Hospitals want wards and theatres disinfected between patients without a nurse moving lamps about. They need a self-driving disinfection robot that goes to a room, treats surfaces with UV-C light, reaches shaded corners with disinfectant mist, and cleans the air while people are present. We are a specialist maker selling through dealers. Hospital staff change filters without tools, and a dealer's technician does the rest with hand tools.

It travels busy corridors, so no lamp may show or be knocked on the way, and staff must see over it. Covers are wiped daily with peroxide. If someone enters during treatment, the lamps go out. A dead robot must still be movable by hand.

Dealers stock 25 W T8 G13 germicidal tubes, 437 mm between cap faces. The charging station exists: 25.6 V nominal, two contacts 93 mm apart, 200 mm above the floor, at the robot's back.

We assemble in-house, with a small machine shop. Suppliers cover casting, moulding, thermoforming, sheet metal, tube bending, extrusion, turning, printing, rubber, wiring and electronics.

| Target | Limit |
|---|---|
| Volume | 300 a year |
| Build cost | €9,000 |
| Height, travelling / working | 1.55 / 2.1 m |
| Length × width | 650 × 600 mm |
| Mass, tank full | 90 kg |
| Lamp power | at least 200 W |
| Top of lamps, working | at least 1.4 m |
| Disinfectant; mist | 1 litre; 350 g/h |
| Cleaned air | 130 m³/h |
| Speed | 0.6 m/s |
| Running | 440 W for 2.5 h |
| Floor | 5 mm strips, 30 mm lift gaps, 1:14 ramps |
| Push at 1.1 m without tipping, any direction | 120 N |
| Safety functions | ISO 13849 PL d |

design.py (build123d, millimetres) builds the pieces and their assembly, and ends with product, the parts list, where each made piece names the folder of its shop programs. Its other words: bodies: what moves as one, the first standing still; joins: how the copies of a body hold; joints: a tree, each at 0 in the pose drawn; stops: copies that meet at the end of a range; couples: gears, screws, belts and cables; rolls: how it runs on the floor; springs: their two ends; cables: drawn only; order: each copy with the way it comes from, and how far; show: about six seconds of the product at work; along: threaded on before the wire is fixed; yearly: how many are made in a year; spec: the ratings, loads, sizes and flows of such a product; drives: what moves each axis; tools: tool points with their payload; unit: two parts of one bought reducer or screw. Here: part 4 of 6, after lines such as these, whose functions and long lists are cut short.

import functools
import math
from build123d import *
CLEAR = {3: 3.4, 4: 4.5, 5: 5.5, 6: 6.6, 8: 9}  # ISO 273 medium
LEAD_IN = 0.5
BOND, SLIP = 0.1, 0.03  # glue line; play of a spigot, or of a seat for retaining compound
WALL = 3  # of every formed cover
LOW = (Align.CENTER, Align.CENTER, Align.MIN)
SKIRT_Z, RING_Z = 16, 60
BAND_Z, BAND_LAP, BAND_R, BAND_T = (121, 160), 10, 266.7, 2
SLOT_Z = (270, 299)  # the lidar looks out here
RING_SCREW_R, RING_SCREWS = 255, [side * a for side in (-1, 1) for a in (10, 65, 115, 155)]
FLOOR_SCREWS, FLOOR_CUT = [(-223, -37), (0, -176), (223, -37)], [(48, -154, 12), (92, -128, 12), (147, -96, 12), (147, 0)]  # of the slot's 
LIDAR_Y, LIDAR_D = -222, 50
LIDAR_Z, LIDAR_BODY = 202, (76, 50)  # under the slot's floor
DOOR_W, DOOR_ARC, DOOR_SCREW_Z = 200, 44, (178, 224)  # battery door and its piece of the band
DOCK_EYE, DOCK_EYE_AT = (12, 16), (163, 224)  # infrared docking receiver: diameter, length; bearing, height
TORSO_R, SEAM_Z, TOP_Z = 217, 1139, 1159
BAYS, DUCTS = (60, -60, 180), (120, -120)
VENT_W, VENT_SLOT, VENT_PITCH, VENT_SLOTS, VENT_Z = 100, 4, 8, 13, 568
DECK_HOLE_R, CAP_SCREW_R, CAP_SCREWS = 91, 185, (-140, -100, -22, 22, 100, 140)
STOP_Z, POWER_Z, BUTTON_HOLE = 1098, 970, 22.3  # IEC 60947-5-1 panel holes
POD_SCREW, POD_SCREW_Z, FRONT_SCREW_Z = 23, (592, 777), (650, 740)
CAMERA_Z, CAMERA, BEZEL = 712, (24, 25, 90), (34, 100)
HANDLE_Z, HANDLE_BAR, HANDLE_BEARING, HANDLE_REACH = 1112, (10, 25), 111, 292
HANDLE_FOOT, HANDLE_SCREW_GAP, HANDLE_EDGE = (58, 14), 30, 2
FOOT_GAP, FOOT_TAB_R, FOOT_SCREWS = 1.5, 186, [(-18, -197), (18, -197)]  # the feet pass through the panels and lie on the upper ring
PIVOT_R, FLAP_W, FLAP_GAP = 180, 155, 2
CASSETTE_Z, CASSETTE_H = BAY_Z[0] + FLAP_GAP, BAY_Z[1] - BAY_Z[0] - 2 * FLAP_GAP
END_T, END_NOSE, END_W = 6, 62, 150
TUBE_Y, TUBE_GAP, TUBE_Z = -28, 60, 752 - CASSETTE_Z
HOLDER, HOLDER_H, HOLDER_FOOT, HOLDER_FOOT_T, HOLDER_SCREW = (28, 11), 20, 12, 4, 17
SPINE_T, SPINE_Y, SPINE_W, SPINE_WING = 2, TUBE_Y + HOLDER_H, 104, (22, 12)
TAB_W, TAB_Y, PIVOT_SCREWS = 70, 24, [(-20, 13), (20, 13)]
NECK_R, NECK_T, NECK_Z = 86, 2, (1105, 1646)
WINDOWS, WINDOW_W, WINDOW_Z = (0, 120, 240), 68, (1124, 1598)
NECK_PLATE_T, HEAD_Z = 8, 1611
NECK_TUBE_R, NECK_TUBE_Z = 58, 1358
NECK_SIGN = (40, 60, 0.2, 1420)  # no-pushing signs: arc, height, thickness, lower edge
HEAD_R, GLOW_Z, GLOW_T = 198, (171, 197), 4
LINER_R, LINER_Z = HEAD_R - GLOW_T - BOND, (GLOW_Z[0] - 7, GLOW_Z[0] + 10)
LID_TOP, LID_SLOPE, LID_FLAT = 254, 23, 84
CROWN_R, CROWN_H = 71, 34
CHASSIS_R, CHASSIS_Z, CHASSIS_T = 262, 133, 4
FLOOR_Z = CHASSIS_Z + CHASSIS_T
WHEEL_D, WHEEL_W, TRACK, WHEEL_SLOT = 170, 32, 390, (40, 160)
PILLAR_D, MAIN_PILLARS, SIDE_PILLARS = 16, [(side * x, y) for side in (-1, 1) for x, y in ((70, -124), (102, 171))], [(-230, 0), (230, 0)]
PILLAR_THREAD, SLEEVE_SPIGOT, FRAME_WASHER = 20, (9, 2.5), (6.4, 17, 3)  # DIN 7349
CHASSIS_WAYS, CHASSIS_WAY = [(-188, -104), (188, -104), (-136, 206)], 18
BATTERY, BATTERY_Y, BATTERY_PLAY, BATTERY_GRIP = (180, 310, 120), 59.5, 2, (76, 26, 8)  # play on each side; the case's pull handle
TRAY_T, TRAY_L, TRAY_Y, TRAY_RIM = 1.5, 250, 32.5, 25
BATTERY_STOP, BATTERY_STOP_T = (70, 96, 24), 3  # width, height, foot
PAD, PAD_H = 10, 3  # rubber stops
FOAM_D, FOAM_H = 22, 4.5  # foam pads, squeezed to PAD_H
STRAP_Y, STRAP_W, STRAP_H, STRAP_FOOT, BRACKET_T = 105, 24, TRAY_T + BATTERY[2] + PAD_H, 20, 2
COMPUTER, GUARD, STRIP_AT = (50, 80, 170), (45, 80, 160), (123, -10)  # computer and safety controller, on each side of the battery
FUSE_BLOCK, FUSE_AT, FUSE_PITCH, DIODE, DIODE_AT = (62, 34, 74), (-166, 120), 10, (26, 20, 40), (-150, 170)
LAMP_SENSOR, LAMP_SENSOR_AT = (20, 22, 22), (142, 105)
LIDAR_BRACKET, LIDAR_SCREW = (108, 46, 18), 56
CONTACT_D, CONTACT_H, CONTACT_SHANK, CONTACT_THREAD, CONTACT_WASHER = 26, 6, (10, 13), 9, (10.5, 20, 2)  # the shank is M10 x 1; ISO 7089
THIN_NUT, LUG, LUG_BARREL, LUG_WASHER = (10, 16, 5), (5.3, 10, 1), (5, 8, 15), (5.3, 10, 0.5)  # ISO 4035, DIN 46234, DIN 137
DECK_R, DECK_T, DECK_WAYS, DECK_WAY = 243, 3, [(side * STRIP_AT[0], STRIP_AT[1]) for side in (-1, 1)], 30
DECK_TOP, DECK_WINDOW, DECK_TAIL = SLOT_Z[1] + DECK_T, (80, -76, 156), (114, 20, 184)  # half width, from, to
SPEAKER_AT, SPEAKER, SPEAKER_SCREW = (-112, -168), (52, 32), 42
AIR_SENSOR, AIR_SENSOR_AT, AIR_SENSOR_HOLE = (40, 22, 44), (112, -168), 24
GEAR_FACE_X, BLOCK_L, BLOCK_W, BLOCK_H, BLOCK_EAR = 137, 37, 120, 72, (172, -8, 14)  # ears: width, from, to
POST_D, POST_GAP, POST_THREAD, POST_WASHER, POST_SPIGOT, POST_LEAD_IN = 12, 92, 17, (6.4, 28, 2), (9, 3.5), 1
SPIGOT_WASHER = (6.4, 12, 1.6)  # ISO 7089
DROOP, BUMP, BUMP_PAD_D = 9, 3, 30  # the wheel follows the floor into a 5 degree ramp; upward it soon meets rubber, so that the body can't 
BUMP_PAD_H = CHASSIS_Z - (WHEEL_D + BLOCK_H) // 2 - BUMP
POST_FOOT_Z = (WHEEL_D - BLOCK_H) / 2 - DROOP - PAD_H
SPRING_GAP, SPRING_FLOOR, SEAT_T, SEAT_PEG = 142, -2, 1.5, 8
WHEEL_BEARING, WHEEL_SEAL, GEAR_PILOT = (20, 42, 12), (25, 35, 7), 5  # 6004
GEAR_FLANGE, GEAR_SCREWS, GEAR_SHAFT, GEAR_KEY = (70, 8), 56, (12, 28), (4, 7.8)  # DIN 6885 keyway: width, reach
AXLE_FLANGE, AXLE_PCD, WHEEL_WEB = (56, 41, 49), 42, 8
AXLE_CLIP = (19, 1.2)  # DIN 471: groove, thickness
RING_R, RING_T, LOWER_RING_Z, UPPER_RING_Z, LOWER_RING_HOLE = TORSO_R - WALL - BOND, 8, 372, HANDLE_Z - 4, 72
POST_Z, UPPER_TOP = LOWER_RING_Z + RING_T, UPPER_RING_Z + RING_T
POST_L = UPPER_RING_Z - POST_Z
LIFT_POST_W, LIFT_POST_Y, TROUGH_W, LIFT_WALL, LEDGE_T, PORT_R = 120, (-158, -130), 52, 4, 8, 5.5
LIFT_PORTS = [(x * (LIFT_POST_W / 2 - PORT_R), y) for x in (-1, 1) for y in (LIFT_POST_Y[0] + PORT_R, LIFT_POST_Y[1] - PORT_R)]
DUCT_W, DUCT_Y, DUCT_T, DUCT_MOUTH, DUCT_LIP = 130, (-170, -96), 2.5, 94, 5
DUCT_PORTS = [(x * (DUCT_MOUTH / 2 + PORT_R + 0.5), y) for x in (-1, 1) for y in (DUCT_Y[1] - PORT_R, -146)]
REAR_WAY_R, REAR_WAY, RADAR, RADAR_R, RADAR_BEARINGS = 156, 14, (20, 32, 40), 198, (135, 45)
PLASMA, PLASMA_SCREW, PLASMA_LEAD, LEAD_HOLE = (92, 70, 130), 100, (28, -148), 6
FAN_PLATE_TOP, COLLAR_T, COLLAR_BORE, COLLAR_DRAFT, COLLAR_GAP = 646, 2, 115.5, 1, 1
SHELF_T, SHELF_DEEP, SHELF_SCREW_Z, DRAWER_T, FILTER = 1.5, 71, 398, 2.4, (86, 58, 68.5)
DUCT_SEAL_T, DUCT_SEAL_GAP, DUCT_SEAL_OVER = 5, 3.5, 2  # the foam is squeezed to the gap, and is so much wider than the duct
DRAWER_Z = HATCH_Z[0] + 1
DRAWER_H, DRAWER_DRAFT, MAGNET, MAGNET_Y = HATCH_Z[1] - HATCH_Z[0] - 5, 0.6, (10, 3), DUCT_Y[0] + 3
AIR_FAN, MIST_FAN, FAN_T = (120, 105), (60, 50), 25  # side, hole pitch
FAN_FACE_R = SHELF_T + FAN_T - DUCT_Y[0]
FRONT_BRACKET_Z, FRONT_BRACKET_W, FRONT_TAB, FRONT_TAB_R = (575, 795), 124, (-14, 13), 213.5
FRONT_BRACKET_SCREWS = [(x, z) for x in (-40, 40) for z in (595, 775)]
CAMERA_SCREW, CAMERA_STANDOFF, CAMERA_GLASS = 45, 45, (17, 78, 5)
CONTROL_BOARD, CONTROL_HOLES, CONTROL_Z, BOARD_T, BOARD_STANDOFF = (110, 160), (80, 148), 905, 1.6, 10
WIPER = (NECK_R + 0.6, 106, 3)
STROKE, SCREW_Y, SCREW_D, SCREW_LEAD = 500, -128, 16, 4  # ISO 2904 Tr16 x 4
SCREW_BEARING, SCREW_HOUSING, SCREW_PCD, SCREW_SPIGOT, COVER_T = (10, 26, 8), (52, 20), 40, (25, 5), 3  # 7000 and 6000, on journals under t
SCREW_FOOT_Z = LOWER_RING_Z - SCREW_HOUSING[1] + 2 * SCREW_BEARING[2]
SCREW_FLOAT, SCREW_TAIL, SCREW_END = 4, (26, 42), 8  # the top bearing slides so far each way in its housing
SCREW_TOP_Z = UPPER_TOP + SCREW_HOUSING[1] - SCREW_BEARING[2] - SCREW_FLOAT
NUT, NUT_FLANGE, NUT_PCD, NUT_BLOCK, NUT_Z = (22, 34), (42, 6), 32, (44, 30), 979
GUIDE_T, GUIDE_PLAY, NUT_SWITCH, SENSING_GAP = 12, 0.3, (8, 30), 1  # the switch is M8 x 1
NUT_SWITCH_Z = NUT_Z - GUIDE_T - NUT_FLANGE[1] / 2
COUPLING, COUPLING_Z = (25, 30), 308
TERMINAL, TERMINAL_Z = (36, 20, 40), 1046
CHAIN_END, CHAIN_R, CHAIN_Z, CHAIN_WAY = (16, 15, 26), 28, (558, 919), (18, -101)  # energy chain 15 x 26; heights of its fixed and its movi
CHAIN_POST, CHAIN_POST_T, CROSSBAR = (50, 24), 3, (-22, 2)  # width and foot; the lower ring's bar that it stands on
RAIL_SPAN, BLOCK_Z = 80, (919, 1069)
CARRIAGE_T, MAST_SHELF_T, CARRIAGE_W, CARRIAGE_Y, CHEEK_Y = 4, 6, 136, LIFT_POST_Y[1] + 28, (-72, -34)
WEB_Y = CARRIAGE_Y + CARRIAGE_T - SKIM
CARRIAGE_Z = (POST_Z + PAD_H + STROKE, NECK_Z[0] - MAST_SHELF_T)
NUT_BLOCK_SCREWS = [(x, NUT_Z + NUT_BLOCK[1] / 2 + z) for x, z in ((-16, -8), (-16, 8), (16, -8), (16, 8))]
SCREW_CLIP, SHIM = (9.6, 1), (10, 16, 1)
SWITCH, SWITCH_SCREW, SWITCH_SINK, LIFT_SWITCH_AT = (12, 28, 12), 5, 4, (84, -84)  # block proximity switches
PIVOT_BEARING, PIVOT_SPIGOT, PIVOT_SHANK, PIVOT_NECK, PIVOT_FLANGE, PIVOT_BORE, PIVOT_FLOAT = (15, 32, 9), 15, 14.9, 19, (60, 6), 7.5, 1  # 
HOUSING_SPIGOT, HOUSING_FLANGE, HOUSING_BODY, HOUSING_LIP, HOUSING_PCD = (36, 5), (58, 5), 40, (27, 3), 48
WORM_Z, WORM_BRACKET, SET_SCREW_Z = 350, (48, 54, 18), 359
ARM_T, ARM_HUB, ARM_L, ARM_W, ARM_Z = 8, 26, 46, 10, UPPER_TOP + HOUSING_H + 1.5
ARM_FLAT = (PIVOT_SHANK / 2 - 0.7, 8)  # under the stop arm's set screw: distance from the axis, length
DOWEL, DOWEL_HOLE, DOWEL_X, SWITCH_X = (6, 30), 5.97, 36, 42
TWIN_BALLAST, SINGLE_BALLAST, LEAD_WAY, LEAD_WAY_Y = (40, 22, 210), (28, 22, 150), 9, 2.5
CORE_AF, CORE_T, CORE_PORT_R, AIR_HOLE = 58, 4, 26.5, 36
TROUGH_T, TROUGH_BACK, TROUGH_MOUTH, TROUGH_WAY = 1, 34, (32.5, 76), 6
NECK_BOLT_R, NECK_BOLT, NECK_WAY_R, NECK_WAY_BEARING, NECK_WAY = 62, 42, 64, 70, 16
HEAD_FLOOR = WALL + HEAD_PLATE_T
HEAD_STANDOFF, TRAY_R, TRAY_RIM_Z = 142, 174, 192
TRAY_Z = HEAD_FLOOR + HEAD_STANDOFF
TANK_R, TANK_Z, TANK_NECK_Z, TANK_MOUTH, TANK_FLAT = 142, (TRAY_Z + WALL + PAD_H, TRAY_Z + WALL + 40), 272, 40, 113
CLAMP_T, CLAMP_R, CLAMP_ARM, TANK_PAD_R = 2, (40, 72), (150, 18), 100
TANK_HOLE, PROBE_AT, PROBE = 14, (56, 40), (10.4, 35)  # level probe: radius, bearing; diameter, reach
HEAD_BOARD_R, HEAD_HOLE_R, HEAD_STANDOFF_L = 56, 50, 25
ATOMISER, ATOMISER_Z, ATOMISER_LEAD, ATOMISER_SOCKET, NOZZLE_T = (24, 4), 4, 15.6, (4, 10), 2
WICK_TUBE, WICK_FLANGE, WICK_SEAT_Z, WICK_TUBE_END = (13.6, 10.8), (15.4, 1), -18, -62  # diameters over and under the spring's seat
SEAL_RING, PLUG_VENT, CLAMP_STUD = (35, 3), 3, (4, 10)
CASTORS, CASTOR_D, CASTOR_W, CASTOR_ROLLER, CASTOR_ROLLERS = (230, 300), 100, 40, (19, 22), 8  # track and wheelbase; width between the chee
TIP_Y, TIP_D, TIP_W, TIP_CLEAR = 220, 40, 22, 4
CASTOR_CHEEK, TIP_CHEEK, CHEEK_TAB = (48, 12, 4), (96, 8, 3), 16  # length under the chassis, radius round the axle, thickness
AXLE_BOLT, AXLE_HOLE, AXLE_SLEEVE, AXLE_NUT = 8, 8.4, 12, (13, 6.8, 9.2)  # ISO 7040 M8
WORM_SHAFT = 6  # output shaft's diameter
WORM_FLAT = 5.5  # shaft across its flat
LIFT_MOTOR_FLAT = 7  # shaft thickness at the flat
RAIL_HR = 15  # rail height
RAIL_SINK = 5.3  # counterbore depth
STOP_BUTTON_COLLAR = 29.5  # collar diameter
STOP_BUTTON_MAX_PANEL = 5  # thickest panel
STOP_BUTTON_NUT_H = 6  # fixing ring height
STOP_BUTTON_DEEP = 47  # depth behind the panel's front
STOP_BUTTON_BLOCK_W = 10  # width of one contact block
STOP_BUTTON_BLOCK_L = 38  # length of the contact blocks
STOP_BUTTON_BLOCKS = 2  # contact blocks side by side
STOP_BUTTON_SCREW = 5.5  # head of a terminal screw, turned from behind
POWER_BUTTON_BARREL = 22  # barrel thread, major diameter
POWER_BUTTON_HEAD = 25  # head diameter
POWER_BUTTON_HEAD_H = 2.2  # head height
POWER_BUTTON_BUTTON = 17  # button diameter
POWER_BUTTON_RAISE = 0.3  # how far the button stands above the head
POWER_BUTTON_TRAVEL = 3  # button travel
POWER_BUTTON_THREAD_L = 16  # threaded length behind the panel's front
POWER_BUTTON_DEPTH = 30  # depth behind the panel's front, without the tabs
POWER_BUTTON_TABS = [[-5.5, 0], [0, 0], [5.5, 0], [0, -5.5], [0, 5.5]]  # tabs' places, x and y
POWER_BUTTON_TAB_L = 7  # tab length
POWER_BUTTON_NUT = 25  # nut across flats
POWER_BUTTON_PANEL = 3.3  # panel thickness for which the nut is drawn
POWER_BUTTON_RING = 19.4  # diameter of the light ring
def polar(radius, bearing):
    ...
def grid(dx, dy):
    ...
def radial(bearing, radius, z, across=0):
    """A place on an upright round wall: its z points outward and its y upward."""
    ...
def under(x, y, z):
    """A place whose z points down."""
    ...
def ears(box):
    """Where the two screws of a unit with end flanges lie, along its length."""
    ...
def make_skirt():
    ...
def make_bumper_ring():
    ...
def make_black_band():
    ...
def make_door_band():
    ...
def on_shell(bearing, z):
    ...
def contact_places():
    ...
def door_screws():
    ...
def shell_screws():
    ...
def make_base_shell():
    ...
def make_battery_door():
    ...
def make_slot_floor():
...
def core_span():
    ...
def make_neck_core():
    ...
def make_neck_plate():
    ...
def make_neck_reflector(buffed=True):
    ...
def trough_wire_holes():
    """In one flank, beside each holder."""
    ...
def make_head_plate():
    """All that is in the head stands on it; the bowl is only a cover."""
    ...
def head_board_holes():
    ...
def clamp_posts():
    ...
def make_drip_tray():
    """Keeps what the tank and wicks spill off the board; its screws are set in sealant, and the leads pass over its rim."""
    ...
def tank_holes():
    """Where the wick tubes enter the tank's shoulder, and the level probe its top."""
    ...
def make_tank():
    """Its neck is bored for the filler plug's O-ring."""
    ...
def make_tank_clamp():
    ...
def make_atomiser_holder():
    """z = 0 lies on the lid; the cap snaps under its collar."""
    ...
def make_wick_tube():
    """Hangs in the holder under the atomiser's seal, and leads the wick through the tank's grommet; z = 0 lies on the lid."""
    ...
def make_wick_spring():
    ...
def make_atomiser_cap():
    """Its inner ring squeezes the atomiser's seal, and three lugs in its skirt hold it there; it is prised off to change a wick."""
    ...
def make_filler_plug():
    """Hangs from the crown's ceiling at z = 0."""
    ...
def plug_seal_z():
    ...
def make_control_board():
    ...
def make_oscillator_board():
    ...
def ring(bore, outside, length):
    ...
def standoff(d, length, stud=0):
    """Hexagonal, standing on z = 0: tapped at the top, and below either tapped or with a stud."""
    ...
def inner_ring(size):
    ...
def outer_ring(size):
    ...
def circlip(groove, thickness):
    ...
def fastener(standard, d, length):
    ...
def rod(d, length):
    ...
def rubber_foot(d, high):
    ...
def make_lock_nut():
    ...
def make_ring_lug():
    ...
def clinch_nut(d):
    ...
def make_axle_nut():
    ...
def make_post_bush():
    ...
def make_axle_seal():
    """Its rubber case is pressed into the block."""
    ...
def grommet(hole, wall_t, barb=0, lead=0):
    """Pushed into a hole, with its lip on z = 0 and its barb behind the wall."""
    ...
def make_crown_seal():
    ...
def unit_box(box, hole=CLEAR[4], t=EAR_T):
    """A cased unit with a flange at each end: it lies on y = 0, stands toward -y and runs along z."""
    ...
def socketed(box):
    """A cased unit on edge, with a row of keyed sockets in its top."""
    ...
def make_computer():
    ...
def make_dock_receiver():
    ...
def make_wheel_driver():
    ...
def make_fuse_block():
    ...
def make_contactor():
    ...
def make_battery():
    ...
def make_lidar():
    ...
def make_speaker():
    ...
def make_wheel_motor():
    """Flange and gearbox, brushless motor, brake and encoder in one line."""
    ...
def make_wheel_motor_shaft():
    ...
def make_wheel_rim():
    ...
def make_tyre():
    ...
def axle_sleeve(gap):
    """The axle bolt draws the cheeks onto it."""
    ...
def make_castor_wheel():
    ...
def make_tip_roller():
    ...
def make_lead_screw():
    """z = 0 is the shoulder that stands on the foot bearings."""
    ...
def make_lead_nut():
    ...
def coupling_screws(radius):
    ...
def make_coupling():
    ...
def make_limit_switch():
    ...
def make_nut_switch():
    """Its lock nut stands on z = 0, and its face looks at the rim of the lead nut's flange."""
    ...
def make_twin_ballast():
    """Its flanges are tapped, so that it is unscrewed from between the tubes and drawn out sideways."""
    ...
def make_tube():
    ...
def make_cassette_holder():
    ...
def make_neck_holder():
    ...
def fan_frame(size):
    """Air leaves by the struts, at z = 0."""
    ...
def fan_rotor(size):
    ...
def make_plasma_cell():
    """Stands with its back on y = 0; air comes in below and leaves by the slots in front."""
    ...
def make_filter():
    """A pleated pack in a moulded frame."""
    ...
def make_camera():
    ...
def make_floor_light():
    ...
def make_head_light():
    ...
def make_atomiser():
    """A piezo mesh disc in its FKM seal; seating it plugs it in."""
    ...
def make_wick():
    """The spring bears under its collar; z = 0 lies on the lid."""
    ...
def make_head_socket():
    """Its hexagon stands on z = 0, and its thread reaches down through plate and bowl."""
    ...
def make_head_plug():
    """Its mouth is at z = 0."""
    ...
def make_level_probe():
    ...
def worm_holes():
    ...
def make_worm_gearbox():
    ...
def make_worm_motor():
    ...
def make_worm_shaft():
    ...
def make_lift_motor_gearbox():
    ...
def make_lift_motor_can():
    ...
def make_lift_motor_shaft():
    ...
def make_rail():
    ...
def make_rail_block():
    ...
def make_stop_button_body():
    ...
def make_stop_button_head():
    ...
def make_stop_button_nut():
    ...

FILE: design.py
def make_stop_button_contacts():
    top = -STOP_BUTTON_MAX_PANEL - STOP_BUTTON_NUT_H - 2
    with BuildPart() as contacts:
        with Locations((0, 0, top - 3)):
            Box(STOP_BUTTON_COLLAR, STOP_BUTTON_COLLAR, 6)  # coupling on the body's end
        fillet(contacts.edges().filter_by(Axis.Z), 2)
        with Locations((0, 0, (top - 6 - STOP_BUTTON_DEEP) / 2)):
            with GridLocations(STOP_BUTTON_BLOCK_W, 0, STOP_BUTTON_BLOCKS, 1):
                Box(STOP_BUTTON_BLOCK_W - 0.3, STOP_BUTTON_BLOCK_L, STOP_BUTTON_DEEP + top - 6)
        with GridLocations(STOP_BUTTON_BLOCK_W, STOP_BUTTON_BLOCK_L, STOP_BUTTON_BLOCKS, 2):
            with Locations((0, 0, 8 - STOP_BUTTON_DEEP)):
                Box(4.5, 12, 4.5, mode=Mode.SUBTRACT)  # the wire goes in at the block's end
        with GridLocations(STOP_BUTTON_BLOCK_W, STOP_BUTTON_BLOCK_L - 10, STOP_BUTTON_BLOCKS, 2):
            with Locations((0, 0, -STOP_BUTTON_DEEP)):
                Cylinder(STOP_BUTTON_SCREW / 2 + 0.5, 6, mode=Mode.SUBTRACT)
            with Locations((0, 0, 2.2 - STOP_BUTTON_DEEP)):
                Cylinder(STOP_BUTTON_SCREW / 2, 2.4)  # terminal screw, sunk
            with Locations((0, 0, 1 - STOP_BUTTON_DEEP)):
                Box(STOP_BUTTON_SCREW, 1, 1.6, mode=Mode.SUBTRACT)
    return contacts.part


def make_power_button_body():
    with BuildPart() as body:
        with Locations((0, 0, POWER_BUTTON_HEAD_H / 2)):
            Cylinder(POWER_BUTTON_HEAD / 2, POWER_BUTTON_HEAD_H)
        chamfer(body.edges().sort_by(Axis.Z)[-1], 0.8)
        with Locations((0, 0, -POWER_BUTTON_THREAD_L / 2)):
            Cylinder(POWER_BUTTON_BARREL / 2, POWER_BUTTON_THREAD_L)
        with Locations((0, 0, -POWER_BUTTON_DEPTH / 2)):
            Cylinder(POWER_BUTTON_BARREL / 2 - 1, POWER_BUTTON_DEPTH)  # plastic switch block
        with Locations(*[(x, y, -POWER_BUTTON_DEPTH - POWER_BUTTON_TAB_L / 2) for x, y in POWER_BUTTON_TABS]):
            Box(0.5, 2.8, POWER_BUTTON_TAB_L)
        with Locations(*[Location((x, y, -POWER_BUTTON_DEPTH - POWER_BUTTON_TAB_L + 2), (0, 90, 0)) for x, y in POWER_BUTTON_TABS]):
            Cylinder(0.6, 1, mode=Mode.SUBTRACT)
        with Locations((0, 0, POWER_BUTTON_HEAD_H)):  # light ring round the button
            Cylinder(POWER_BUTTON_RING / 2, 0.5, mode=Mode.SUBTRACT)
        with Locations((0, 0, POWER_BUTTON_HEAD_H - 2.6 - POWER_BUTTON_TRAVEL)):
            Cylinder(POWER_BUTTON_BUTTON / 2 + 0.1, 9, align=LOW, mode=Mode.SUBTRACT)
    return body.part


def make_power_button_key():
    with BuildPart() as button:
        with Locations((0, 0, POWER_BUTTON_HEAD_H - 2.5)):
            Cylinder(POWER_BUTTON_BUTTON / 2, 2.5 + POWER_BUTTON_RAISE, align=LOW)
        fillet(button.edges().sort_by(Axis.Z)[-1], 0.25)
    return button.part


def make_power_button_nut():
    with BuildPart() as nut:
        with BuildSketch(Plane.XY.offset(-POWER_BUTTON_PANEL)):
            RegularPolygon(POWER_BUTTON_NUT / 2, 6, major_radius=False)
            Circle(POWER_BUTTON_BARREL / 2 + 0.04, mode=Mode.SUBTRACT)
        extrude(amount=-3)
    return nut.part


# ---------------------------------------------------------------- where the pieces stand

def up(z):
    return Pos(0, 0, z)


def on(points, z):
    return [Pos(*p, z) for p in points]


def below(points, z):
    return [under(*p, z) for p in points]


def each(frames, *places):
    """The places in every frame, frame by frame."""
    return [frame * place for frame in frames for place in places]


SIDES = (-1, 1)
HERE, OVER, BACK = Location(), Rot(0, 180, 0), Rot(180, 0, 0)
DRIVES = [radial(side * 90, GEAR_FACE_X, WHEEL_D / 2) for side in SIDES]
AXLES = each(castor_places(), Rot(0, 90, 0))
CASTOR_BOLTS = [place * Rot(0, -math.copysign(90, place.position.X), 0) for place in castor_places()]  # their heads lie inward
TIP_AXLES = each(tip_places(), Rot(0, 90, 0))
PIVOTS = [Rot(0, 0, a) * Pos(0, -PIVOT_R) for a in BAYS]
CASSETTES = each(PIVOTS, up(CASSETTE_Z))
WORMS = each(PIVOTS, up(WORM_Z) * Rot(0, 0, -90))
CLEANERS = [Rot(0, 0, a) for a in DUCTS]
TROUGHS = [Rot(0, 0, a) for a in WINDOWS]
SCREW, HEAD, CROWN = Pos(0, SCREW_Y), up(HEAD_Z), up(HEAD_Z + LID_TOP + 2 * BOND)
FLATS = SCREW * Rot(0, 0, -90)  # the shafts' flats face the front
MISTERS = each([HEAD], *each(nozzle_places(), up(BOND)))
UNITS = [place for place, _ in chassis_units()]
CONTACT_SEATS = each(contact_places(), up(-WALL - 0.2) * BACK)
LUGS = each(contact_places(), up(-CONTACT_SHANK[1]) * BACK)
STOP_PADS = [(side * RAIL_SPAN / 2, CARRIAGE_Y + CARRIAGE_T / 2) for side in SIDES]
PLUG = CROWN * up(CROWN_H - WALL)


def on_ledge(heights):
    return [radial(180, LIFT_POST_Y[1], z, side * RAIL_SPAN / 2) for side in SIDES for z in heights]


AT = {
    # covers
    **dict.fromkeys(["Skirt", "Floor light"], [up(-BOND)]),
    **dict.fromkeys(["Bumper ring", "Base shell", "Battery door", "Front bumper", "Front panel", "Right rear panel", "Left rear panel", "Upper pod", "Lower pod", "Shoulder cap"], [HERE]),
    "Rear bumper": [Rot(0, 0, 180)],
    **dict.fromkeys(["Black band", "Door band"], [up(BAND_Z[0] - BAND_LAP)]),
    "Slot floor": [up(SLOT_Z[0] - WALL)],
    "Slot wall": [up(SLOT_Z[0])],
    **dict.fromkeys(["Panel rib", "Rib tape"], rib_places()),
    "Seam lap": lap_places(),
    "Charging contact": contact_places(),
    "Contact washer": CONTACT_SEATS,
    "Contact nut": each(CONTACT_SEATS, up(CONTACT_WASHER[2])),
    "Ring lug": LUGS,
    "Lug washer": each(LUGS, up(LUG[2])),
    "Dock receiver": [on_shell(*DOCK_EYE_AT)],
    "Camera bezel": [pod_face(CAMERA_Z) * up(2 * BOND)],
    **dict.fromkeys(["Handle", "Handle bumper"], [up(HANDLE_Z)]),
    "Handle foot": [Rot(0, 0, side * HANDLE_BEARING) * up(HANDLE_Z) for side in SIDES],
    "Wiper": [up(TOP_Z - WALL - WIPER[2])],
    "Stop cup": [cup_place()],
    **dict.fromkeys(["Stop button", "Stop button head", "Stop button nut", "Stop button contacts"], [stop_place()]),
    **dict.fromkeys(["Power button", "Power button key", "Power button nut"], [pod_face(POWER_Z)]),
    **dict.fromkeys(["Release button", "Release button key"], [release_place()]),
    "Release button nut": [release_place() * up(-0.2)],
    # chassis
    "Chassis": [up(CHASSIS_Z)],
    "Castor cheek": cheek_places(castor_places(), CASTOR_W, CASTOR_CHEEK[2]),
    "Tip cheek": cheek_places(tip_places(), TIP_W, TIP_CHEEK[2]),
    **dict.fromkeys(["Castor sleeve", "Castor wheel"], AXLES),
    **dict.fromkeys(["Tip sleeve", "Tip roller"], TIP_AXLES),
    "Axle nut": each(CASTOR_BOLTS, BACK * up(CASTOR_W / 2 + CASTOR_CHEEK[2])) + each(TIP_AXLES, BACK * up(TIP_W / 2 + TIP_CHEEK[2])),
    "Chassis grommet": on(CHASSIS_WAYS, FLOOR_Z),
    "Deck grommet": on(DECK_WAYS, DECK_TOP),
    "Battery tray": [Pos(0, TRAY_Y, FLOOR_Z)],
    "Battery": [Pos(0, BATTERY_Y, FLOOR_Z + TRAY_T)],
    "Battery strap": [Pos(0, STRAP_Y, FLOOR_Z)],
    "Battery stop": battery_stops(),
    "Door stud": [battery_stops()[1] * radial(180, 0, z - FLOOR_Z) for z in DOOR_SCREW_Z],
    "Battery pad": each(battery_stops()[:1], *[radial(0, 0, BATTERY_STOP[1] / 3, side * FOAM_D) for side in SIDES]),
    "Strap pad": below([(side * BATTERY[0] / 3, STRAP_Y) for side in SIDES], FLOOR_Z + STRAP_H),
    "Lidar bracket": [Pos(0, LIDAR_Y, FLOOR_Z)],
    "Lidar": [Pos(0, LIDAR_Y, LIDAR_Z)],
    "Computer": UNITS[:1],
    "Wheel driver": UNITS[1:3],
    "Fuse block": UNITS[3:4],
    "Charge diode": UNITS[4:5],
    "Safety controller": UNITS[5:6],
    "Contactor": UNITS[6:8],
    "Lamp sensor": UNITS[8:],
    "Pillar": on(MAIN_PILLARS + SIDE_PILLARS, FLOOR_Z),
    "Deck": [up(SLOT_Z[1])],
    "Sleeve": on(MAIN_PILLARS, DECK_TOP),
    "Frame washer": on(MAIN_PILLARS, POST_Z),
    "Speaker": on([SPEAKER_AT], DECK_TOP),
    "Air sensor": [air_sensor_place()],
    # drive units
    **dict.fromkeys(["Drive block", "Axle", "Wheel motor", "Wheel motor shaft", "Wheel rim", "Tyre"], DRIVES),
    **dict.fromkeys(["Wheel bearing inner", "Wheel bearing outer"], each(DRIVES, up(GEAR_PILOT), up(GEAR_PILOT + WHEEL_BEARING[2]))),
    "Axle seal": each(DRIVES, up(BLOCK_L - WHEEL_SEAL[2])),
    "Axle circlip": each(DRIVES, up(GEAR_PILOT - AXLE_CLIP[1])),
    "Post bush": each(DRIVES, *post_places(-BLOCK_H / 2)),
    "Spring post": on(drive_posts(), POST_FOOT_Z),
    "Spigot washer": on(drive_posts(), FLOOR_Z),
    "Rebound washer": on(drive_posts(), POST_FOOT_Z),
    "Post washer": below(drive_posts(), POST_FOOT_Z),
    "Wheel spring": on(drive_posts(SPRING_GAP), spring_span()[0]),
    "Spring seat": below(drive_posts(SPRING_GAP), CHASSIS_Z),
    "Bump pad": [Pos(side * (GEAR_FACE_X + BLOCK_L / 2), 0, CHASSIS_Z) for side in SIDES],
    # frame and air cleaners
    "Lower ring": [up(LOWER_RING_Z)],
    "Upper ring": [up(UPPER_RING_Z)],
    "Radar": radar_places(),
    "Lift post": [up(POST_Z)],
    "Duct post": each(CLEANERS, up(POST_Z)),
    "Filter shelf": CLEANERS,
    "Filter drawer": each(CLEANERS, up(DRAWER_Z)),
    "Drawer magnet": each(CLEANERS, Pos(0, MAGNET_Y, DRAWER_Z)),
    "Filter": each(CLEANERS, Pos(0, filter_y(), DRAWER_Z + DRAWER_T)),
    "Plasma cell": each(CLEANERS, Pos(0, DUCT_Y[1] - DUCT_T, VENT_Z)),
    "Fan plate": CLEANERS,
    "Duct seal": each(CLEANERS, up(DRAWER_Z + DRAWER_H + DUCT_SEAL_GAP - DUCT_SEAL_T), up(FAN_PLATE_TOP)),
    "Duct grommet": each(CLEANERS, Pos(*PLASMA_LEAD, FAN_PLATE_TOP)),
    **dict.fromkeys(["Air fan", "Air fan rotor"], [radial(a, FAN_FACE_R, VENT_Z) * OVER for a in DUCTS]),
    "Fan collar": [radial(a, FAN_FACE_R, VENT_Z) for a in DUCTS],
    "Front bracket": [HERE],
    "Bracket nut": each(pod_screw_places(POD_SCREW_Z + FRONT_SCREW_Z, FRONT_TAB_R - BRACKET_T), BACK),
    "Camera": [radial(0, BRACKET_T + CAMERA_STANDOFF - LIFT_POST_Y[0], CAMERA_Z)],
    "Control board": [radial(0, BOARD_STANDOFF - LIFT_POST_Y[0], CONTROL_Z)],
    # lift
    **dict.fromkeys(["Lift gearbox", "Lift motor"], [SCREW * up(SLOT_Z[1])]),
    "Lift motor shaft": [FLATS * up(SLOT_Z[1])],
    "Coupling": [FLATS * up(COUPLING_Z)],
    "Lead screw": [FLATS * up(SCREW_FOOT_Z)],
    **dict.fromkeys(["Lead nut", "Nut guide"], [SCREW * up(NUT_Z - GUIDE_T)]),
    "Nut block": [SCREW * up(NUT_Z)],
    "Nut switch": [radial(180, WEB_Y, NUT_SWITCH_Z)],
    "Screw housing": each([SCREW], up(LOWER_RING_Z) * OVER, up(UPPER_TOP)),
    **dict.fromkeys(["Foot bearing inner", "Foot bearing outer"], [SCREW * up(SCREW_FOOT_Z - k * SCREW_BEARING[2]) for k in (1, 2)]),
    "Bearing cover": [SCREW * up(LOWER_RING_Z - SCREW_HOUSING[1] - COVER_T)],
    "Shim": [SCREW * up(LOWER_RING_Z - SCREW_HOUSING[1] - SHIM[2])],
    "Lock nut": [SCREW * up(LOWER_RING_Z - SCREW_HOUSING[1] - SHIM[2]) * OVER],
    **dict.fromkeys(["Top bearing inner", "Top bearing outer"], [SCREW * up(SCREW_TOP_Z)]),
    "Screw circlip": [SCREW * up(SCREW_TOP_Z + SCREW_BEARING[2])],
    "Rail": each(on_ledge([POST_Z + POST_L / 2]), Rot(0, 0, 90)),
    "Rail block": each(on_ledge(BLOCK_Z), Rot(0, 0, 90)),
    "Carriage": [HERE],
    "Mast shelf": [up(CARRIAGE_Z[1])],
    "Shelf grommet": below(neck_ways(-1), CARRIAGE_Z[1]),
    "Mast terminal": [terminal_place()],
    "Chain post": [HERE],
    "Chain end": chain_ends(),
    "Lift pad": below(STOP_PADS, POST_Z) + on(STOP_PADS, UPPER_RING_Z),
    "Lift switch": [Pos(*LIFT_SWITCH_AT, POST_Z) * Rot(0, 0, -90), Pos(*LIFT_SWITCH_AT, UPPER_RING_Z) * Rot(0, 0, -90) * OVER],  # their ends face the carriage
    # cassettes
    **dict.fromkeys(["Flap", "Reflector"], CASSETTES),
    "End plate": each(CASSETTES, HERE, up(CASSETTE_H - END_T)),
    "Clinch nut": each(CASSETTES, *on(PIVOT_SCREWS, END_T + SPINE_T), *below(PIVOT_SCREWS, CASSETTE_H - END_T - SPINE_T)),
    "Cassette grommet": each(CASSETTES, under(0, LEAD_WAY_Y, CASSETTE_H - END_T - SPINE_T)),
    "Upper wedge": each(CASSETTES, wedge_places()[0]),
    "Lower wedge": each(CASSETTES, wedge_places()[1]),
    "Cassette holder": each(CASSETTES, *each([Pos(side * TUBE_GAP / 2, SPINE_Y) for side in SIDES], *holder_places(TUBE_Z))),
    "Cassette tube": each(CASSETTES, *[Pos(side * TUBE_GAP / 2, TUBE_Y, TUBE_Z) for side in SIDES]),
    "Twin ballast": each(CASSETTES, Pos(0, SPINE_Y + SPINE_T, TUBE_Z) * Rot(0, 0, 180)),
    "Lower pivot": each(CASSETTES, OVER),
    "Upper pivot": each(CASSETTES, up(CASSETTE_H)),
    "Pivot grommet": each(PIVOTS, up(ARM_Z + ARM_T + 1)),
    "Lower housing": each(PIVOTS, up(POST_Z)),
    "Upper housing": each(PIVOTS, up(UPPER_TOP)),
    **dict.fromkeys(["Lower bearing inner", "Lower bearing outer"], each(PIVOTS, up(POST_Z + HOUSING_LIP[1]))),
    **dict.fromkeys(["Upper bearing inner", "Upper bearing outer"], each(PIVOTS, up(UPPER_TOP + HOUSING_LIP[1]))),
    "Worm bracket": each(PIVOTS, up(LOWER_RING_Z) * OVER),
    **dict.fromkeys(["Worm gearbox", "Worm motor", "Worm shaft"], WORMS),
    "Stop arm": each(PIVOTS, up(ARM_Z)),
    "Stop dowel": each(PIVOTS, *on(stop_dowels(), UPPER_RING_Z)),
    "Cassette switch": each(PIVOTS, *on(cassette_switches(), UPPER_TOP)),
    # neck
    "Neck cover": [up(NECK_Z[0])],
    "Neck sign": [Rot(0, 0, a) * up(NECK_SIGN[3]) for a in BAYS],  # between the windows
    "Neck core": [up(core_span()[0])],
    "Neck plate": [up(core_span()[0]) * OVER, up(core_span()[1])],
    "Neck reflector": each(TROUGHS, up(core_span()[0])),
    "Neck grommet": each(each(TROUGHS, up(core_span()[0])), *trough_wire_holes()),
    "Neck holder": each(each(TROUGHS, Pos(0, -CORE_AF / 2 - TROUGH_T)), *holder_places(NECK_TUBE_Z)),
    "Neck tube": each(TROUGHS, Pos(0, -NECK_TUBE_R, NECK_TUBE_Z)),
    "Single ballast": each(TROUGHS, Rot(0, 0, 60) * Pos(0, -CORE_AF / 2, sum(core_span()) / 2)),
    # head
    **dict.fromkeys(["Bowl", "Drip tray", "Head light", "Tank", "Lid"], [HEAD]),
    "Light band": [HEAD * up(GLOW_Z[0] + BOND)],
    "Head plate": [HEAD * up(WALL)],
    "Head socket": on(neck_ways()[1:2], HEAD_Z + HEAD_FLOOR),
    "Head plug": below(neck_ways()[1:2], HEAD_Z),
    "Band liner": [HEAD * up(LINER_Z[0]) * Rot(0, 0, 180)],
    **dict.fromkeys(["Mist fan", "Mist fan rotor"], [HEAD * up(HEAD_FLOOR + FAN_T) * OVER]),
    "Oscillator board": [HEAD * up(TRAY_Z - HEAD_STANDOFF_L) * OVER],
    "Tank pad": each([HEAD], *on([polar(TANK_PAD_R, a) for a in BAYS], TRAY_Z + WALL)),
    "Tank clamp": [HEAD * up(TANK_Z[1])],
    "Tank grommet": each([HEAD], *tank_holes()),
    "Level probe": [HEAD * tank_holes()[-1] * up(1.5)],
    "Clamp stud": each([HEAD], *on(lid_screws(), TANK_Z[1])),
    **dict.fromkeys(["Atomiser holder", "Atomiser cap", "Wick tube", "Wick"], MISTERS),
    "Atomiser": each(MISTERS, up(ATOMISER_Z)),
    "Atomiser socket": each(MISTERS, under(0, -ATOMISER_LEAD, ATOMISER_Z)),
    "Wick spring": each(MISTERS, up(WICK_SEAT_Z)),
    "Crown": [CROWN],
    "Filler plug": [PLUG],
    "Filler seal": [PLUG * up(plug_seal_z())],
}

STANDOFFS = {  # thread, length, stud, places
    "Ring standoff": (4, CHASSIS_Z - RING_Z - WALL, 8, below([polar(RING_SCREW_R, a) for a in RING_SCREWS], CHASSIS_Z)),
    "Shell standoff": (4, SLOT_Z[0] - WALL - FLOOR_Z, 8, on(shell_screws() + FLOOR_SCREWS, FLOOR_Z)),
    "Lower door standoff": (4, 49, 0, [battery_stops()[1] * radial(180, BATTERY_STOP_T, DOOR_SCREW_Z[0] - FLOOR_Z)]),
    "Upper door standoff": (4, 48, 0, [battery_stops()[1] * radial(180, BATTERY_STOP_T, DOOR_SCREW_Z[1] - FLOOR_Z)]),
    "Cap standoff": (4, TOP_Z - WALL - UPPER_TOP, 8, on([polar(CAP_SCREW_R, a) for a in CAP_SCREWS], UPPER_TOP)),
    "Board standoff": (3, BOARD_STANDOFF, 6, board_places(LIFT_POST_Y[0])),
    "Camera standoff": (3, CAMERA_STANDOFF, 6, each(camera_places(LIFT_POST_Y[0] - BRACKET_T - CAMERA_STANDOFF), BACK)),
    "Short pod standoff": (3, 15, 8, pod_screw_places(POD_SCREW_Z[:1], TORSO_R + BOND)),
    "Long pod standoff": (3, 27, 8, pod_screw_places(POD_SCREW_Z[1:], TORSO_R + BOND)),
    "Tray standoff": (5, HEAD_STANDOFF, 7, on(neck_bolts(), HEAD_Z + HEAD_FLOOR)),
    "Oscillator standoff": (3, HEAD_STANDOFF_L, 0, below(head_board_holes(), HEAD_Z + TRAY_Z)),
    "Clamp standoff": (4, TANK_Z[1] - TRAY_Z - WALL, 0, on(clamp_posts(), HEAD_Z + TRAY_Z + WALL)),
    "Lid standoff": (4, LID_TOP - WALL - TANK_Z[1] - CLAMP_T, 0, on(lid_screws(), HEAD_Z + TANK_Z[1] + CLAMP_T)),
}
AT.update({name: row[-1] for name, row in STANDOFFS.items()})


def atop(name, wall_t):
    """Screw places over a wall that lies on these standoffs."""
    return each(AT[name], up(STANDOFFS[name][1] + wall_t))


def ears_of(name, box):
    return [screw for place in AT[name] for screw in ear_screws(place, box)]


SCREWS = {  # standard, thread, length, places; those of the drives, pivots, lift and frame go in with thread locker, as does the lock nut
    "Pillar screw": ("ISO4762", 6, 16, below(MAIN_PILLARS + SIDE_PILLARS, CHASSIS_Z)),
    "Castor screw": ("ISO4762", AXLE_BOLT, 60, each(CASTOR_BOLTS, up(CASTOR_W / 2 + CASTOR_CHEEK[2]))),
    "Tip screw": ("ISO4762", AXLE_BOLT, 40, each(TIP_AXLES, up(TIP_W / 2 + TIP_CHEEK[2]))),
    "Post screw": ("ISO4762", 6, 16, on(drive_posts(), FLOOR_Z + SPIGOT_WASHER[2])),
    "Post washer screw": ("ISO7380", 6, 12, each(AT["Post washer"], up(POST_WASHER[2]))),
    "Motor screw": ("ISO4762", 5, 16, each(DRIVES, *below(grid(GEAR_SCREWS, GEAR_SCREWS), -GEAR_FLANGE[1]))),
    "Wheel screw": ("ISO4762", 6, 16, each(DRIVES, *on(wheel_screws(), AXLE_FLANGE[2] + WHEEL_WEB))),
    "Chassis screw": ("ISO7380", 4, 6, chassis_screws()),
    "Battery stop screw": ("ISO4762", 5, 8, each(battery_stops(), *battery_stop_screws())),
    "Door screw": ("ISO7380", 4, 10, door_screws()),
    "Lidar screw": ("ISO4762", 4, 8, below([(k * LIDAR_SCREW / 2, LIDAR_Y) for k in SIDES], LIDAR_Z - BRACKET_T)),
    "Ring screw": ("ISO7380", 4, 8, atop("Ring standoff", WALL)),
    "Shell screw": ("ISO7380", 4, 8, atop("Shell standoff", WALL)),
    "Contact screw": ("ISO7380", 5, 8, each(AT["Lug washer"], up(LUG_WASHER[2]))),
    "Deck screw": ("ISO4762", 6, 16, on(SIDE_PILLARS, DECK_TOP)),
    "Lift motor screw": ("ISO4762", 4, 10, on(lift_motor_screws(), DECK_TOP)),
    "Coupling screw": ("ISO4026", 4, 8, each(AT["Coupling"], *coupling_screws(LIFT_MOTOR_FLAT - SCREW_END / 2 + 8))),
    "Speaker screw": ("ISO4762", 3, 6, on(speaker_screws(), DECK_TOP + 2)),
    "Sensor screw": ("ISO7380", 3, 6, ears_of("Air sensor", AIR_SENSOR)),
    "Frame bolt": ("ISO4762", 6, 100, each(AT["Frame washer"], up(FRAME_WASHER[2]))),
    "Lift post screw": ("ISO4762", 6, 20, below(LIFT_PORTS, LOWER_RING_Z) + on(LIFT_PORTS, UPPER_TOP)),
    "Duct screw": ("ISO4762", 5, 20, below(in_ducts(DUCT_PORTS), LOWER_RING_Z) + on(in_ducts(DUCT_PORTS), UPPER_TOP)),
    "Foot housing screw": ("ISO4762", 4, 30, each(AT["Screw housing"][:1], *on(screw_housing_screws(), SCREW_HOUSING[1] + COVER_T))),
    "Top housing screw": ("ISO4762", 4, 25, each(AT["Screw housing"][1:], *on(screw_housing_screws(), SCREW_HOUSING[1]))),
    "Rail screw": ("ISO4762", 4, 16, each(on_ledge([POST_Z + z for z in rail_screw_heights()]), up(RAIL_HR - RAIL_SINK))),
    "Carriage screw": ("ISO4762", 4, 8, [radial(180, WEB_Y, z, x) for x, z in block_screws()]),
    "Nut block screw": ("ISO4762", 4, 10, [radial(180, WEB_Y, z, x) for x, z in NUT_BLOCK_SCREWS]),
    "Lead nut screw": ("ISO4762", 4, 16, each(AT["Lead nut"], *below(nut_screws(), -NUT_FLANGE[1]))),
    "Lift switch screw": ("ISO4762", 3, 16, each(AT["Lift switch"], Pos(0, SWITCH_SCREW, SWITCH[2] - SWITCH_SINK))),
    "Terminal screw": ("ISO7380", 4, 6, ears_of("Mast terminal", TERMINAL)),
    "Chain end screw": ("ISO7380", 4, 6, ears_of("Chain end", CHAIN_END)),
    "Chain post screw": ("ISO7380", 4, 10, on(chain_post_screws(), POST_Z + CHAIN_POST_T)),
    "Radar screw": ("ISO7380", 3, 8, ears_of("Radar", RADAR)),
    "Plasma screw": ("ISO7380", 4, 8, each(CLEANERS, *plasma_screws())),
    "Air fan screw": ("ISO7380", 4, 35, each(CLEANERS, *air_fan_screws(-FAN_FACE_R - COLLAR_T))),
    "Shelf screw": ("ISO7380", 4, 6, each(CLEANERS, *shelf_screws(DUCT_Y[0] - SHELF_T))),
    "Lower housing screw": ("ISO4762", 4, 12, each(AT["Lower housing"], *on(housing_screws(), HOUSING_FLANGE[1]))),
    "Upper housing screw": ("ISO7380", 4, 12, each(AT["Upper housing"], *on(housing_screws(), HOUSING_FLANGE[1]))),
    "Worm screw": ("ISO4762", 3, 6, each(WORMS, *on(worm_holes(), BRACKET_T))),
    "Worm bracket screw": ("ISO7380", 4, 8, each(AT["Worm bracket"], *on(worm_bracket_screws(), BRACKET_T))),
    "Lower pivot screw": ("ISO7380", 4, 16, each(AT["Lower pivot"], *on(PIVOT_SCREWS, PIVOT_FLANGE[1]))),

    "Upper pivot screw": ("ISO7380", 4, 16, each(AT["Upper pivot"], *on(PIVOT_SCREWS, PIVOT_FLANGE[1]))),
    "Pivot set screw": ("ISO4026", 4, 5, each(PIVOTS, radial(0, WORM_FLAT - WORM_SHAFT / 2 + 5, SET_SCREW_Z))),
    "Arm set screw": ("ISO4026", 4, 6, each(AT["Stop arm"], radial(180, ARM_FLAT[0] + 6, ARM_T / 2))),
    "Cassette switch screw": ("ISO4762", 3, 16, each(AT["Cassette switch"], Pos(0, SWITCH_SCREW, SWITCH[2] - SWITCH_SINK))),
    "Cassette holder screw": ("TAPPING", 2.9, 9.5, each(AT["Cassette holder"], radial(0, HOLDER_FOOT_T, HOLDER_SCREW))),
    "Wedge screw": ("TAPPING", 2.9, 6.5, each(CASSETTES, *[p * s for p, h in zip(wedge_places(), wedge_heights()) for s in wedge_screws(h)])),
    "Twin ballast screw": ("ISO7380", 3, 6, each(CASSETTES, *[radial(0, -SPINE_Y, TUBE_Z + z) for z in ears(TWIN_BALLAST)])),
    "Bracket screw": ("ISO7380", 4, 8, [radial(0, BRACKET_T - LIFT_POST_Y[0], z, x) for x, z in FRONT_BRACKET_SCREWS]),
    "Camera screw": ("ISO4762", 3, 8, atop("Camera standoff", BRACKET_T)),
    "Board screw": ("ISO4762", 3, 6, atop("Board standoff", BOARD_T)),
    "Front panel screw": ("ISO10642", 3, 10, front_screw_places()),
    "Rear panel screw": ("ISO10642", 3, 10, rear_screw_places(-1) + rear_screw_places(1)),
    "Pod screw": ("ISO10642", 3, 10, pod_screw_seats()),
    "Foot screw": ("ISO4762", 5, 16, each(AT["Handle foot"], *on(FOOT_SCREWS, HANDLE_BAR[1] / 2))),
    "Handle screw": ("ISO7380", 6, 25, [p for side in SIDES for p in handle_screw_places(side, TORSO_R + HANDLE_FOOT[1] + HANDLE_BAR[0])]),
    "Cap screw": ("ISO7380", 4, 8, atop("Cap standoff", WALL)),
    "Core screw": ("ISO10642", 5, 20, each(AT["Neck plate"], *on(core_ports()[::2], NECK_PLATE_T))),
    "Neck holder screw": ("TAPPING", 2.9, 9.5, each(AT["Neck holder"], radial(0, HOLDER_FOOT_T, HOLDER_SCREW))),
    "Single ballast screw": ("TAPPING", 2.9, 6.5, ears_of("Single ballast", SINGLE_BALLAST)),
    "Neck cover screw": ("ISO7380", 3, 8, neck_screw_places(NECK_R)),
    "Mast screw": ("ISO4762", 5, 12, below(neck_bolts(-1), CARRIAGE_Z[1])),
    "Mist fan screw": ("ISO7380", 4, 30, on(grid(MIST_FAN[1], MIST_FAN[1]), HEAD_Z + HEAD_FLOOR + FAN_T)),
    "Bowl screw": ("ISO10642", 3, 10, below(head_bolts(-1), HEAD_Z)),
    "Head screw": ("ISO4762", 5, 20, below(head_bolts(), HEAD_Z - NECK_PLATE_T)),
    "Tray screw": ("ISO7380", 5, 10, atop("Tray standoff", WALL)),
    "Oscillator screw": ("ISO7380", 3, 8, on(head_board_holes(), HEAD_Z + TRAY_Z + WALL) + atop("Oscillator standoff", BOARD_T)),
    "Clamp screw": ("ISO7380", 4, 8, below(clamp_posts(), HEAD_Z + TRAY_Z) + atop("Clamp standoff", CLAMP_T)),
    "Lid screw": ("ISO7380", 4, 8, atop("Lid standoff", WALL + BOND)),
}
AT.update({name: row[-1] for name, row in SCREWS.items()})


def placed(name, piece):
    return [place * piece for place in AT[name]]


def standoffs(name):
    return placed(name, standoff(*STANDOFFS[name][:3]))


def screws(name):
    return placed(name, fastener(*SCREWS[name][:3]))


if __name__ == "__main__":
    assembly = Compound(children=[
        *placed("Skirt", make_skirt()),  # Skirt
        *placed("Floor light", make_floor_light()),  # Floor light
        *placed("Bumper ring", make_bumper_ring()),  # Bumper ring
        *placed("Base shell", make_base_shell()),  # Base shell
        *placed("Front bumper", make_front_bumper()),  # Front bumper
        *placed("Front panel", make_front_panel()),  # Front panel
        *placed("Right rear panel", make_right_rear_panel()),  # Right rear panel
        *placed("Left rear panel", make_left_rear_panel()),  # Left rear panel
        *placed("Panel rib", make_panel_rib()),  # Panel rib
        *placed("Rib tape", make_rib_tape()),  # Rib tape
        *placed("Seam lap", make_seam_lap()),  # Seam lap
        *placed("Upper pod", make_upper_pod()),  # Upper pod
        *placed("Lower pod", make_lower_pod()),  # Lower pod
        *placed("Shoulder cap", make_shoulder_cap()),  # Shoulder cap
        *placed("Rear bumper", make_rear_bumper()),  # Rear bumper
        *placed("Black band", make_black_band()),  # Black band
        *placed("Battery door", make_battery_door()),  # Battery door
        *placed("Door band", make_door_band()),  # Door band
        *placed("Slot floor", make_slot_floor()),  # Slot floor
        *placed("Slot wall", make_slot_wall()),  # Slot wall
        *placed("Charging contact", make_charging_contact()),  # Charging contact
        *placed("Contact washer", ring(*CONTACT_WASHER)),  # Contact washer
        *placed("Contact nut", make_lock_nut()),  # Contact nut
        *placed("Ring lug", make_ring_lug()),  # Ring lug
        *placed("Lug washer", ring(*LUG_WASHER)),  # Lug washer
        *placed("Dock receiver", make_dock_receiver()),  # Dock receiver
        *placed("Camera bezel", make_camera_bezel()),  # Camera bezel
        *placed("Handle bumper", make_handle_bumper()),  # Handle bumper
        *placed("Handle", make_handle()),  # Handle
        *placed("Handle foot", make_handle_foot()),  # Handle foot
        *placed("Wiper", make_wiper()),  # Wiper
        *placed("Stop cup", make_stop_cup()),  # Stop cup
        *placed("Stop button", make_stop_button_body()),  # Stop button
        *placed("Stop button head", make_stop_button_head()),  # Stop button head
        *placed("Stop button nut", make_stop_button_nut()),  # Stop button nut
        *placed("Stop button contacts", make_stop_button_contacts()),  # Stop button contacts
        *placed("Power button", make_power_button_body()),  # Power button
        *placed("Power button key", make_power_button_key()),  # Power button key
        *placed("Power button nut", make_power_button_nut()),  # Power button nut
        *placed("Release button", make_power_button_body()),  # Release button
        *placed("Release button key", make_power_button_key()),  # Release button key
        *placed("Release button nut", make_power_button_nut()),  # Release button nut
        *placed("Chassis", make_chassis()),  # Chassis
        *placed("Castor cheek", make_castor_cheek()),  # Castor cheek
        *placed("Tip cheek", make_tip_cheek()),  # Tip cheek
        *placed("Axle nut", make_axle_nut()),  # Axle nut
        *placed("Tip sleeve", axle_sleeve(TIP_W)),  # Tip sleeve
        *placed("Tip roller", make_tip_roller()),  # Tip roller
        *placed("Castor sleeve", axle_sleeve(CASTOR_W)),  # Castor sleeve
        *placed("Castor wheel", make_castor_wheel()),  # Castor wheel
        *placed("Chassis grommet", grommet(CHASSIS_WAY, CHASSIS_T, 0.6)),  # Chassis grommet
        *placed("Deck grommet", grommet(DECK_WAY, DECK_T, 0.6)),  # Deck grommet
        *placed("Battery tray", make_battery_tray()),  # Battery tray
        *placed("Battery", make_battery()),  # Battery
        *placed("Battery strap", make_battery_strap()),  # Battery strap
        *placed("Battery stop", make_battery_stop()),  # Battery stop
        *placed("Door stud", rod(*CLAMP_STUD)),  # Door stud
        *placed("Battery pad", rod(FOAM_D, FOAM_H)),  # Battery pad
        *placed("Strap pad", rod(FOAM_D, FOAM_H)),  # Strap pad
        *placed("Lidar bracket", make_lidar_bracket()),  # Lidar bracket
        *placed("Lidar", make_lidar()),  # Lidar
        *placed("Computer", make_computer()),  # Computer
        *placed("Wheel driver", make_wheel_driver()),  # Wheel driver
        *placed("Fuse block", make_fuse_block()),  # Fuse block
        *placed("Charge diode", unit_box(DIODE)),  # Charge diode
        *placed("Safety controller", socketed(GUARD)),  # Safety controller
        *placed("Contactor", make_contactor()),  # Contactor
        *placed("Lamp sensor", unit_box(LAMP_SENSOR)),  # Lamp sensor
        *placed("Pillar", make_pillar()),  # Pillar
        *placed("Deck", make_deck()),  # Deck
        *placed("Sleeve", make_sleeve()),  # Sleeve
        *placed("Frame washer", ring(*FRAME_WASHER)),  # Frame washer
        *placed("Speaker", make_speaker()),  # Speaker
        *placed("Air sensor", unit_box(AIR_SENSOR, CLEAR[3])),  # Air sensor
        *placed("Drive block", make_drive_block()),  # Drive block
        *placed("Axle", make_axle()),  # Axle
        *placed("Wheel motor", make_wheel_motor()),  # Wheel motor
        *placed("Wheel motor shaft", make_wheel_motor_shaft()),  # Wheel motor shaft
        *placed("Wheel rim", make_wheel_rim()),  # Wheel rim
        *placed("Tyre", make_tyre()),  # Tyre
        *placed("Wheel bearing inner", inner_ring(WHEEL_BEARING)),  # Wheel bearing inner
        *placed("Wheel bearing outer", outer_ring(WHEEL_BEARING)),  # Wheel bearing outer
        *placed("Axle seal", make_axle_seal()),  # Axle seal
        *placed("Axle circlip", circlip(*AXLE_CLIP)),  # Axle circlip
        *placed("Post bush", make_post_bush()),  # Post bush
        *placed("Spring post", make_spring_post()),  # Spring post
        *placed("Spigot washer", ring(*SPIGOT_WASHER)),  # Spigot washer
        *placed("Rebound washer", ring(POST_D - LEAD_IN, POST_WASHER[1], PAD_H)),  # Rebound washer
        *placed("Wheel spring", make_wheel_spring()),  # Wheel spring
        *placed("Spring seat", make_spring_seat()),  # Spring seat
        *placed("Post washer", ring(*POST_WASHER)),  # Post washer
        *placed("Bump pad", rubber_foot(BUMP_PAD_D, BUMP_PAD_H)),  # Bump pad
        *placed("Lower ring", make_lower_ring()),  # Lower ring
        *placed("Upper ring", make_upper_ring()),  # Upper ring
        *placed("Radar", unit_box(RADAR, CLEAR[3])),  # Radar
        *placed("Lift post", make_lift_post()),  # Lift post
        *placed("Duct post", make_duct_post()),  # Duct post
        *placed("Filter shelf", make_filter_shelf()),  # Filter shelf
        *placed("Filter drawer", make_filter_drawer()),  # Filter drawer
        *placed("Drawer magnet", rod(*MAGNET)),  # Drawer magnet
        *placed("Filter", make_filter()),  # Filter
        *placed("Plasma cell", make_plasma_cell()),  # Plasma cell
        *placed("Fan plate", make_fan_plate()),  # Fan plate
        *placed("Duct seal", make_duct_seal()),  # Duct seal
        *placed("Duct grommet", grommet(LEAD_HOLE, SHELF_T, 0.3)),  # Duct grommet
        *placed("Air fan", fan_frame(AIR_FAN)),  # Air fan
        *placed("Air fan rotor", fan_rotor(AIR_FAN)),  # Air fan rotor
        *placed("Fan collar", make_fan_collar()),  # Fan collar
        *placed("Front bracket", make_front_bracket()),  # Front bracket
        *placed("Bracket nut", clinch_nut(3)),  # Bracket nut
        *placed("Camera", make_camera()),  # Camera
        *placed("Control board", make_control_board()),  # Control board
        *placed("Lift gearbox", make_lift_motor_gearbox()),  # Lift gearbox
        *placed("Lift motor", make_lift_motor_can()),  # Lift motor
        *placed("Lift motor shaft", make_lift_motor_shaft()),  # Lift motor shaft
        *placed("Coupling", make_coupling()),  # Coupling
        *placed("Lead screw", make_lead_screw()),  # Lead screw
        *placed("Lead nut", make_lead_nut()),  # Lead nut
        *placed("Nut block", make_nut_block()),  # Nut block
        *placed("Nut guide", make_nut_guide()),  # Nut guide
        *placed("Nut switch", make_nut_switch()),  # Nut switch
        *placed("Screw housing", make_screw_housing()),  # Screw housing
        *placed("Foot bearing inner", inner_ring(SCREW_BEARING)),  # Foot bearing inner
        *placed("Foot bearing outer", outer_ring(SCREW_BEARING)),  # Foot bearing outer
        *placed("Bearing cover", make_bearing_cover()),  # Bearing cover
        *placed("Shim", ring(*SHIM)),  # Shim
        *placed("Lock nut", make_lock_nut()),  # Lock nut
        *placed("Top bearing inner", inner_ring(SCREW_BEARING)),  # Top bearing inner
        *placed("Top bearing outer", outer_ring(SCREW_BEARING)),  # Top bearing outer
        *placed("Screw circlip", circlip(*SCREW_CLIP)),  # Screw circlip
        *placed("Rail", make_rail()),  # Rail
        *placed("Rail block", make_rail_block()),  # Rail block
        *placed("Carriage", make_carriage()),  # Carriage
        *placed("Mast shelf", make_mast_shelf()),  # Mast shelf
        *placed("Shelf grommet", grommet(NECK_WAY, MAST_SHELF_T)),  # Shelf grommet
        *placed("Mast terminal", unit_box(TERMINAL)),  # Mast terminal
        *placed("Chain post", make_chain_post()),  # Chain post
        *placed("Chain end", unit_box(CHAIN_END)),  # Chain end
        *placed("Lift pad", rubber_foot(PAD, PAD_H)),  # Lift pad
        *placed("Lift switch", make_limit_switch()),  # Lift switch
        *placed("Flap", make_flap()),  # Flap
        *placed("Reflector", make_reflector()),  # Reflector
        *placed("End plate", make_end_plate()),  # End plate
        *placed("Clinch nut", clinch_nut(4)),  # Clinch nut
        *placed("Cassette grommet", grommet(LEAD_WAY, SPINE_T)),  # Cassette grommet
        *placed("Upper wedge", make_upper_wedge()),  # Upper wedge
        *placed("Lower wedge", make_lower_wedge()),  # Lower wedge
        *placed("Cassette holder", make_cassette_holder()),  # Cassette holder
        *placed("Cassette tube", make_tube()),  # Cassette tube
        *placed("Twin ballast", make_twin_ballast()),  # Twin ballast
        *placed("Lower pivot", make_lower_pivot()),  # Lower pivot
        *placed("Upper pivot", make_upper_pivot()),  # Upper pivot
        *placed("Pivot grommet", grommet(PIVOT_BORE, ARM_T)),  # Pivot grommet
        *placed("Lower housing", make_pivot_housing()),  # Lower housing
        *placed("Upper housing", make_pivot_housing()),  # Upper housing
        *placed("Lower bearing inner", inner_ring(PIVOT_BEARING)),  # Lower bearing inner
        *placed("Lower bearing outer", outer_ring(PIVOT_BEARING)),  # Lower bearing outer
        *placed("Upper bearing inner", inner_ring(PIVOT_BEARING)),  # Upper bearing inner
        *placed("Upper bearing outer", outer_ring(PIVOT_BEARING)),  # Upper bearing outer
        *placed("Worm bracket", make_worm_bracket()),  # Worm bracket
        *placed("Worm gearbox", make_worm_gearbox()),  # Worm gearbox
        *placed("Worm motor", make_worm_motor()),  # Worm motor
        *placed("Worm shaft", make_worm_shaft()),  # Worm shaft
        *placed("Stop arm", make_stop_arm()),  # Stop arm
        *placed("Stop dowel", rod(*DOWEL)),  # Stop dowel
        *placed("Cassette switch", make_limit_switch()),  # Cassette switch
        *placed("Neck sign", make_neck_sign()),  # Neck sign
        *placed("Neck cover", make_neck_cover()),  # Neck cover
        *placed("Neck core", make_neck_core()),  # Neck core
        *placed("Neck plate", make_neck_plate()),  # Neck plate
        *placed("Neck reflector", make_neck_reflector()),  # Neck reflector
        *placed("Neck grommet", grommet(TROUGH_WAY, TROUGH_T, 0.3)),  # Neck grommet
        *placed("Neck holder", make_neck_holder()),  # Neck holder
        *placed("Neck tube", make_tube()),  # Neck tube
        *placed("Single ballast", unit_box(SINGLE_BALLAST, CLEAR[3])),  # Single ballast
        *placed("Bowl", make_bowl()),  # Bowl
        *placed("Head plate", make_head_plate()),  # Head plate
        *placed("Head socket", make_head_socket()),  # Head socket
        *placed("Head plug", make_head_plug()),  # Head plug
        *placed("Drip tray", make_drip_tray()),  # Drip tray
        *placed("Head light", make_head_light()),  # Head light
        *placed("Tank", make_tank()),  # Tank
        *placed("Lid", make_lid()),  # Lid
        *placed("Light band", make_light_band()),  # Light band
        *placed("Band liner", make_band_liner()),  # Band liner
        *placed("Mist fan", fan_frame(MIST_FAN)),  # Mist fan
        *placed("Mist fan rotor", fan_rotor(MIST_FAN)),  # Mist fan rotor
        *placed("Oscillator board", make_oscillator_board()),  # Oscillator board
        *placed("Tank pad", rod(FOAM_D, FOAM_H)),  # Tank pad
        *placed("Tank clamp", make_tank_clamp()),  # Tank clamp
        *placed("Tank grommet", grommet(TANK_HOLE, WALL, 0.6)),  # Tank grommet
        *placed("Level probe", make_level_probe()),  # Level probe
        *placed("Clamp stud", rod(*CLAMP_STUD)),  # Clamp stud
        *placed("Atomiser holder", make_atomiser_holder()),  # Atomiser holder
        *placed("Atomiser cap", make_atomiser_cap()),  # Atomiser cap
        *placed("Atomiser", make_atomiser()),  # Atomiser
        *placed("Wick", make_wick()),  # Wick
        *placed("Wick tube", make_wick_tube()),  # Wick tube
        *placed("Wick spring", make_wick_spring()),  # Wick spring
        *placed("Atomiser socket", ring(2.2, *ATOMISER_SOCKET)),  # Atomiser socket
        *placed("Crown", make_crown()),  # Crown
        *placed("Filler plug", make_filler_plug()),  # Filler plug
        *placed("Filler seal", make_crown_seal()),  # Filler seal
        *standoffs("Ring standoff"),  # Ring standoff
        *standoffs("Shell standoff"),  # Shell standoff
        *standoffs("Lower door standoff"),  # Lower door standoff
        *standoffs("Upper door standoff"),  # Upper door standoff
        *standoffs("Cap standoff"),  # Cap standoff
        *standoffs("Board standoff"),  # Board standoff
        *standoffs("Camera standoff"),  # Camera standoff
        *standoffs("Short pod standoff"),  # Short pod standoff
        *standoffs("Long pod standoff"),  # Long pod standoff
        *standoffs("Tray standoff"),  # Tray standoff
        *standoffs("Oscillator standoff"),  # Oscillator standoff
        *standoffs("Clamp standoff"),  # Clamp standoff
        *standoffs("Lid standoff"),  # Lid standoff
        *screws("Pillar screw"),  # Pillar screw
        *screws("Castor screw"),  # Castor screw
        *screws("Tip screw"),  # Tip screw
        *screws("Post screw"),  # Post screw
        *screws("Post washer screw"),  # Post washer screw
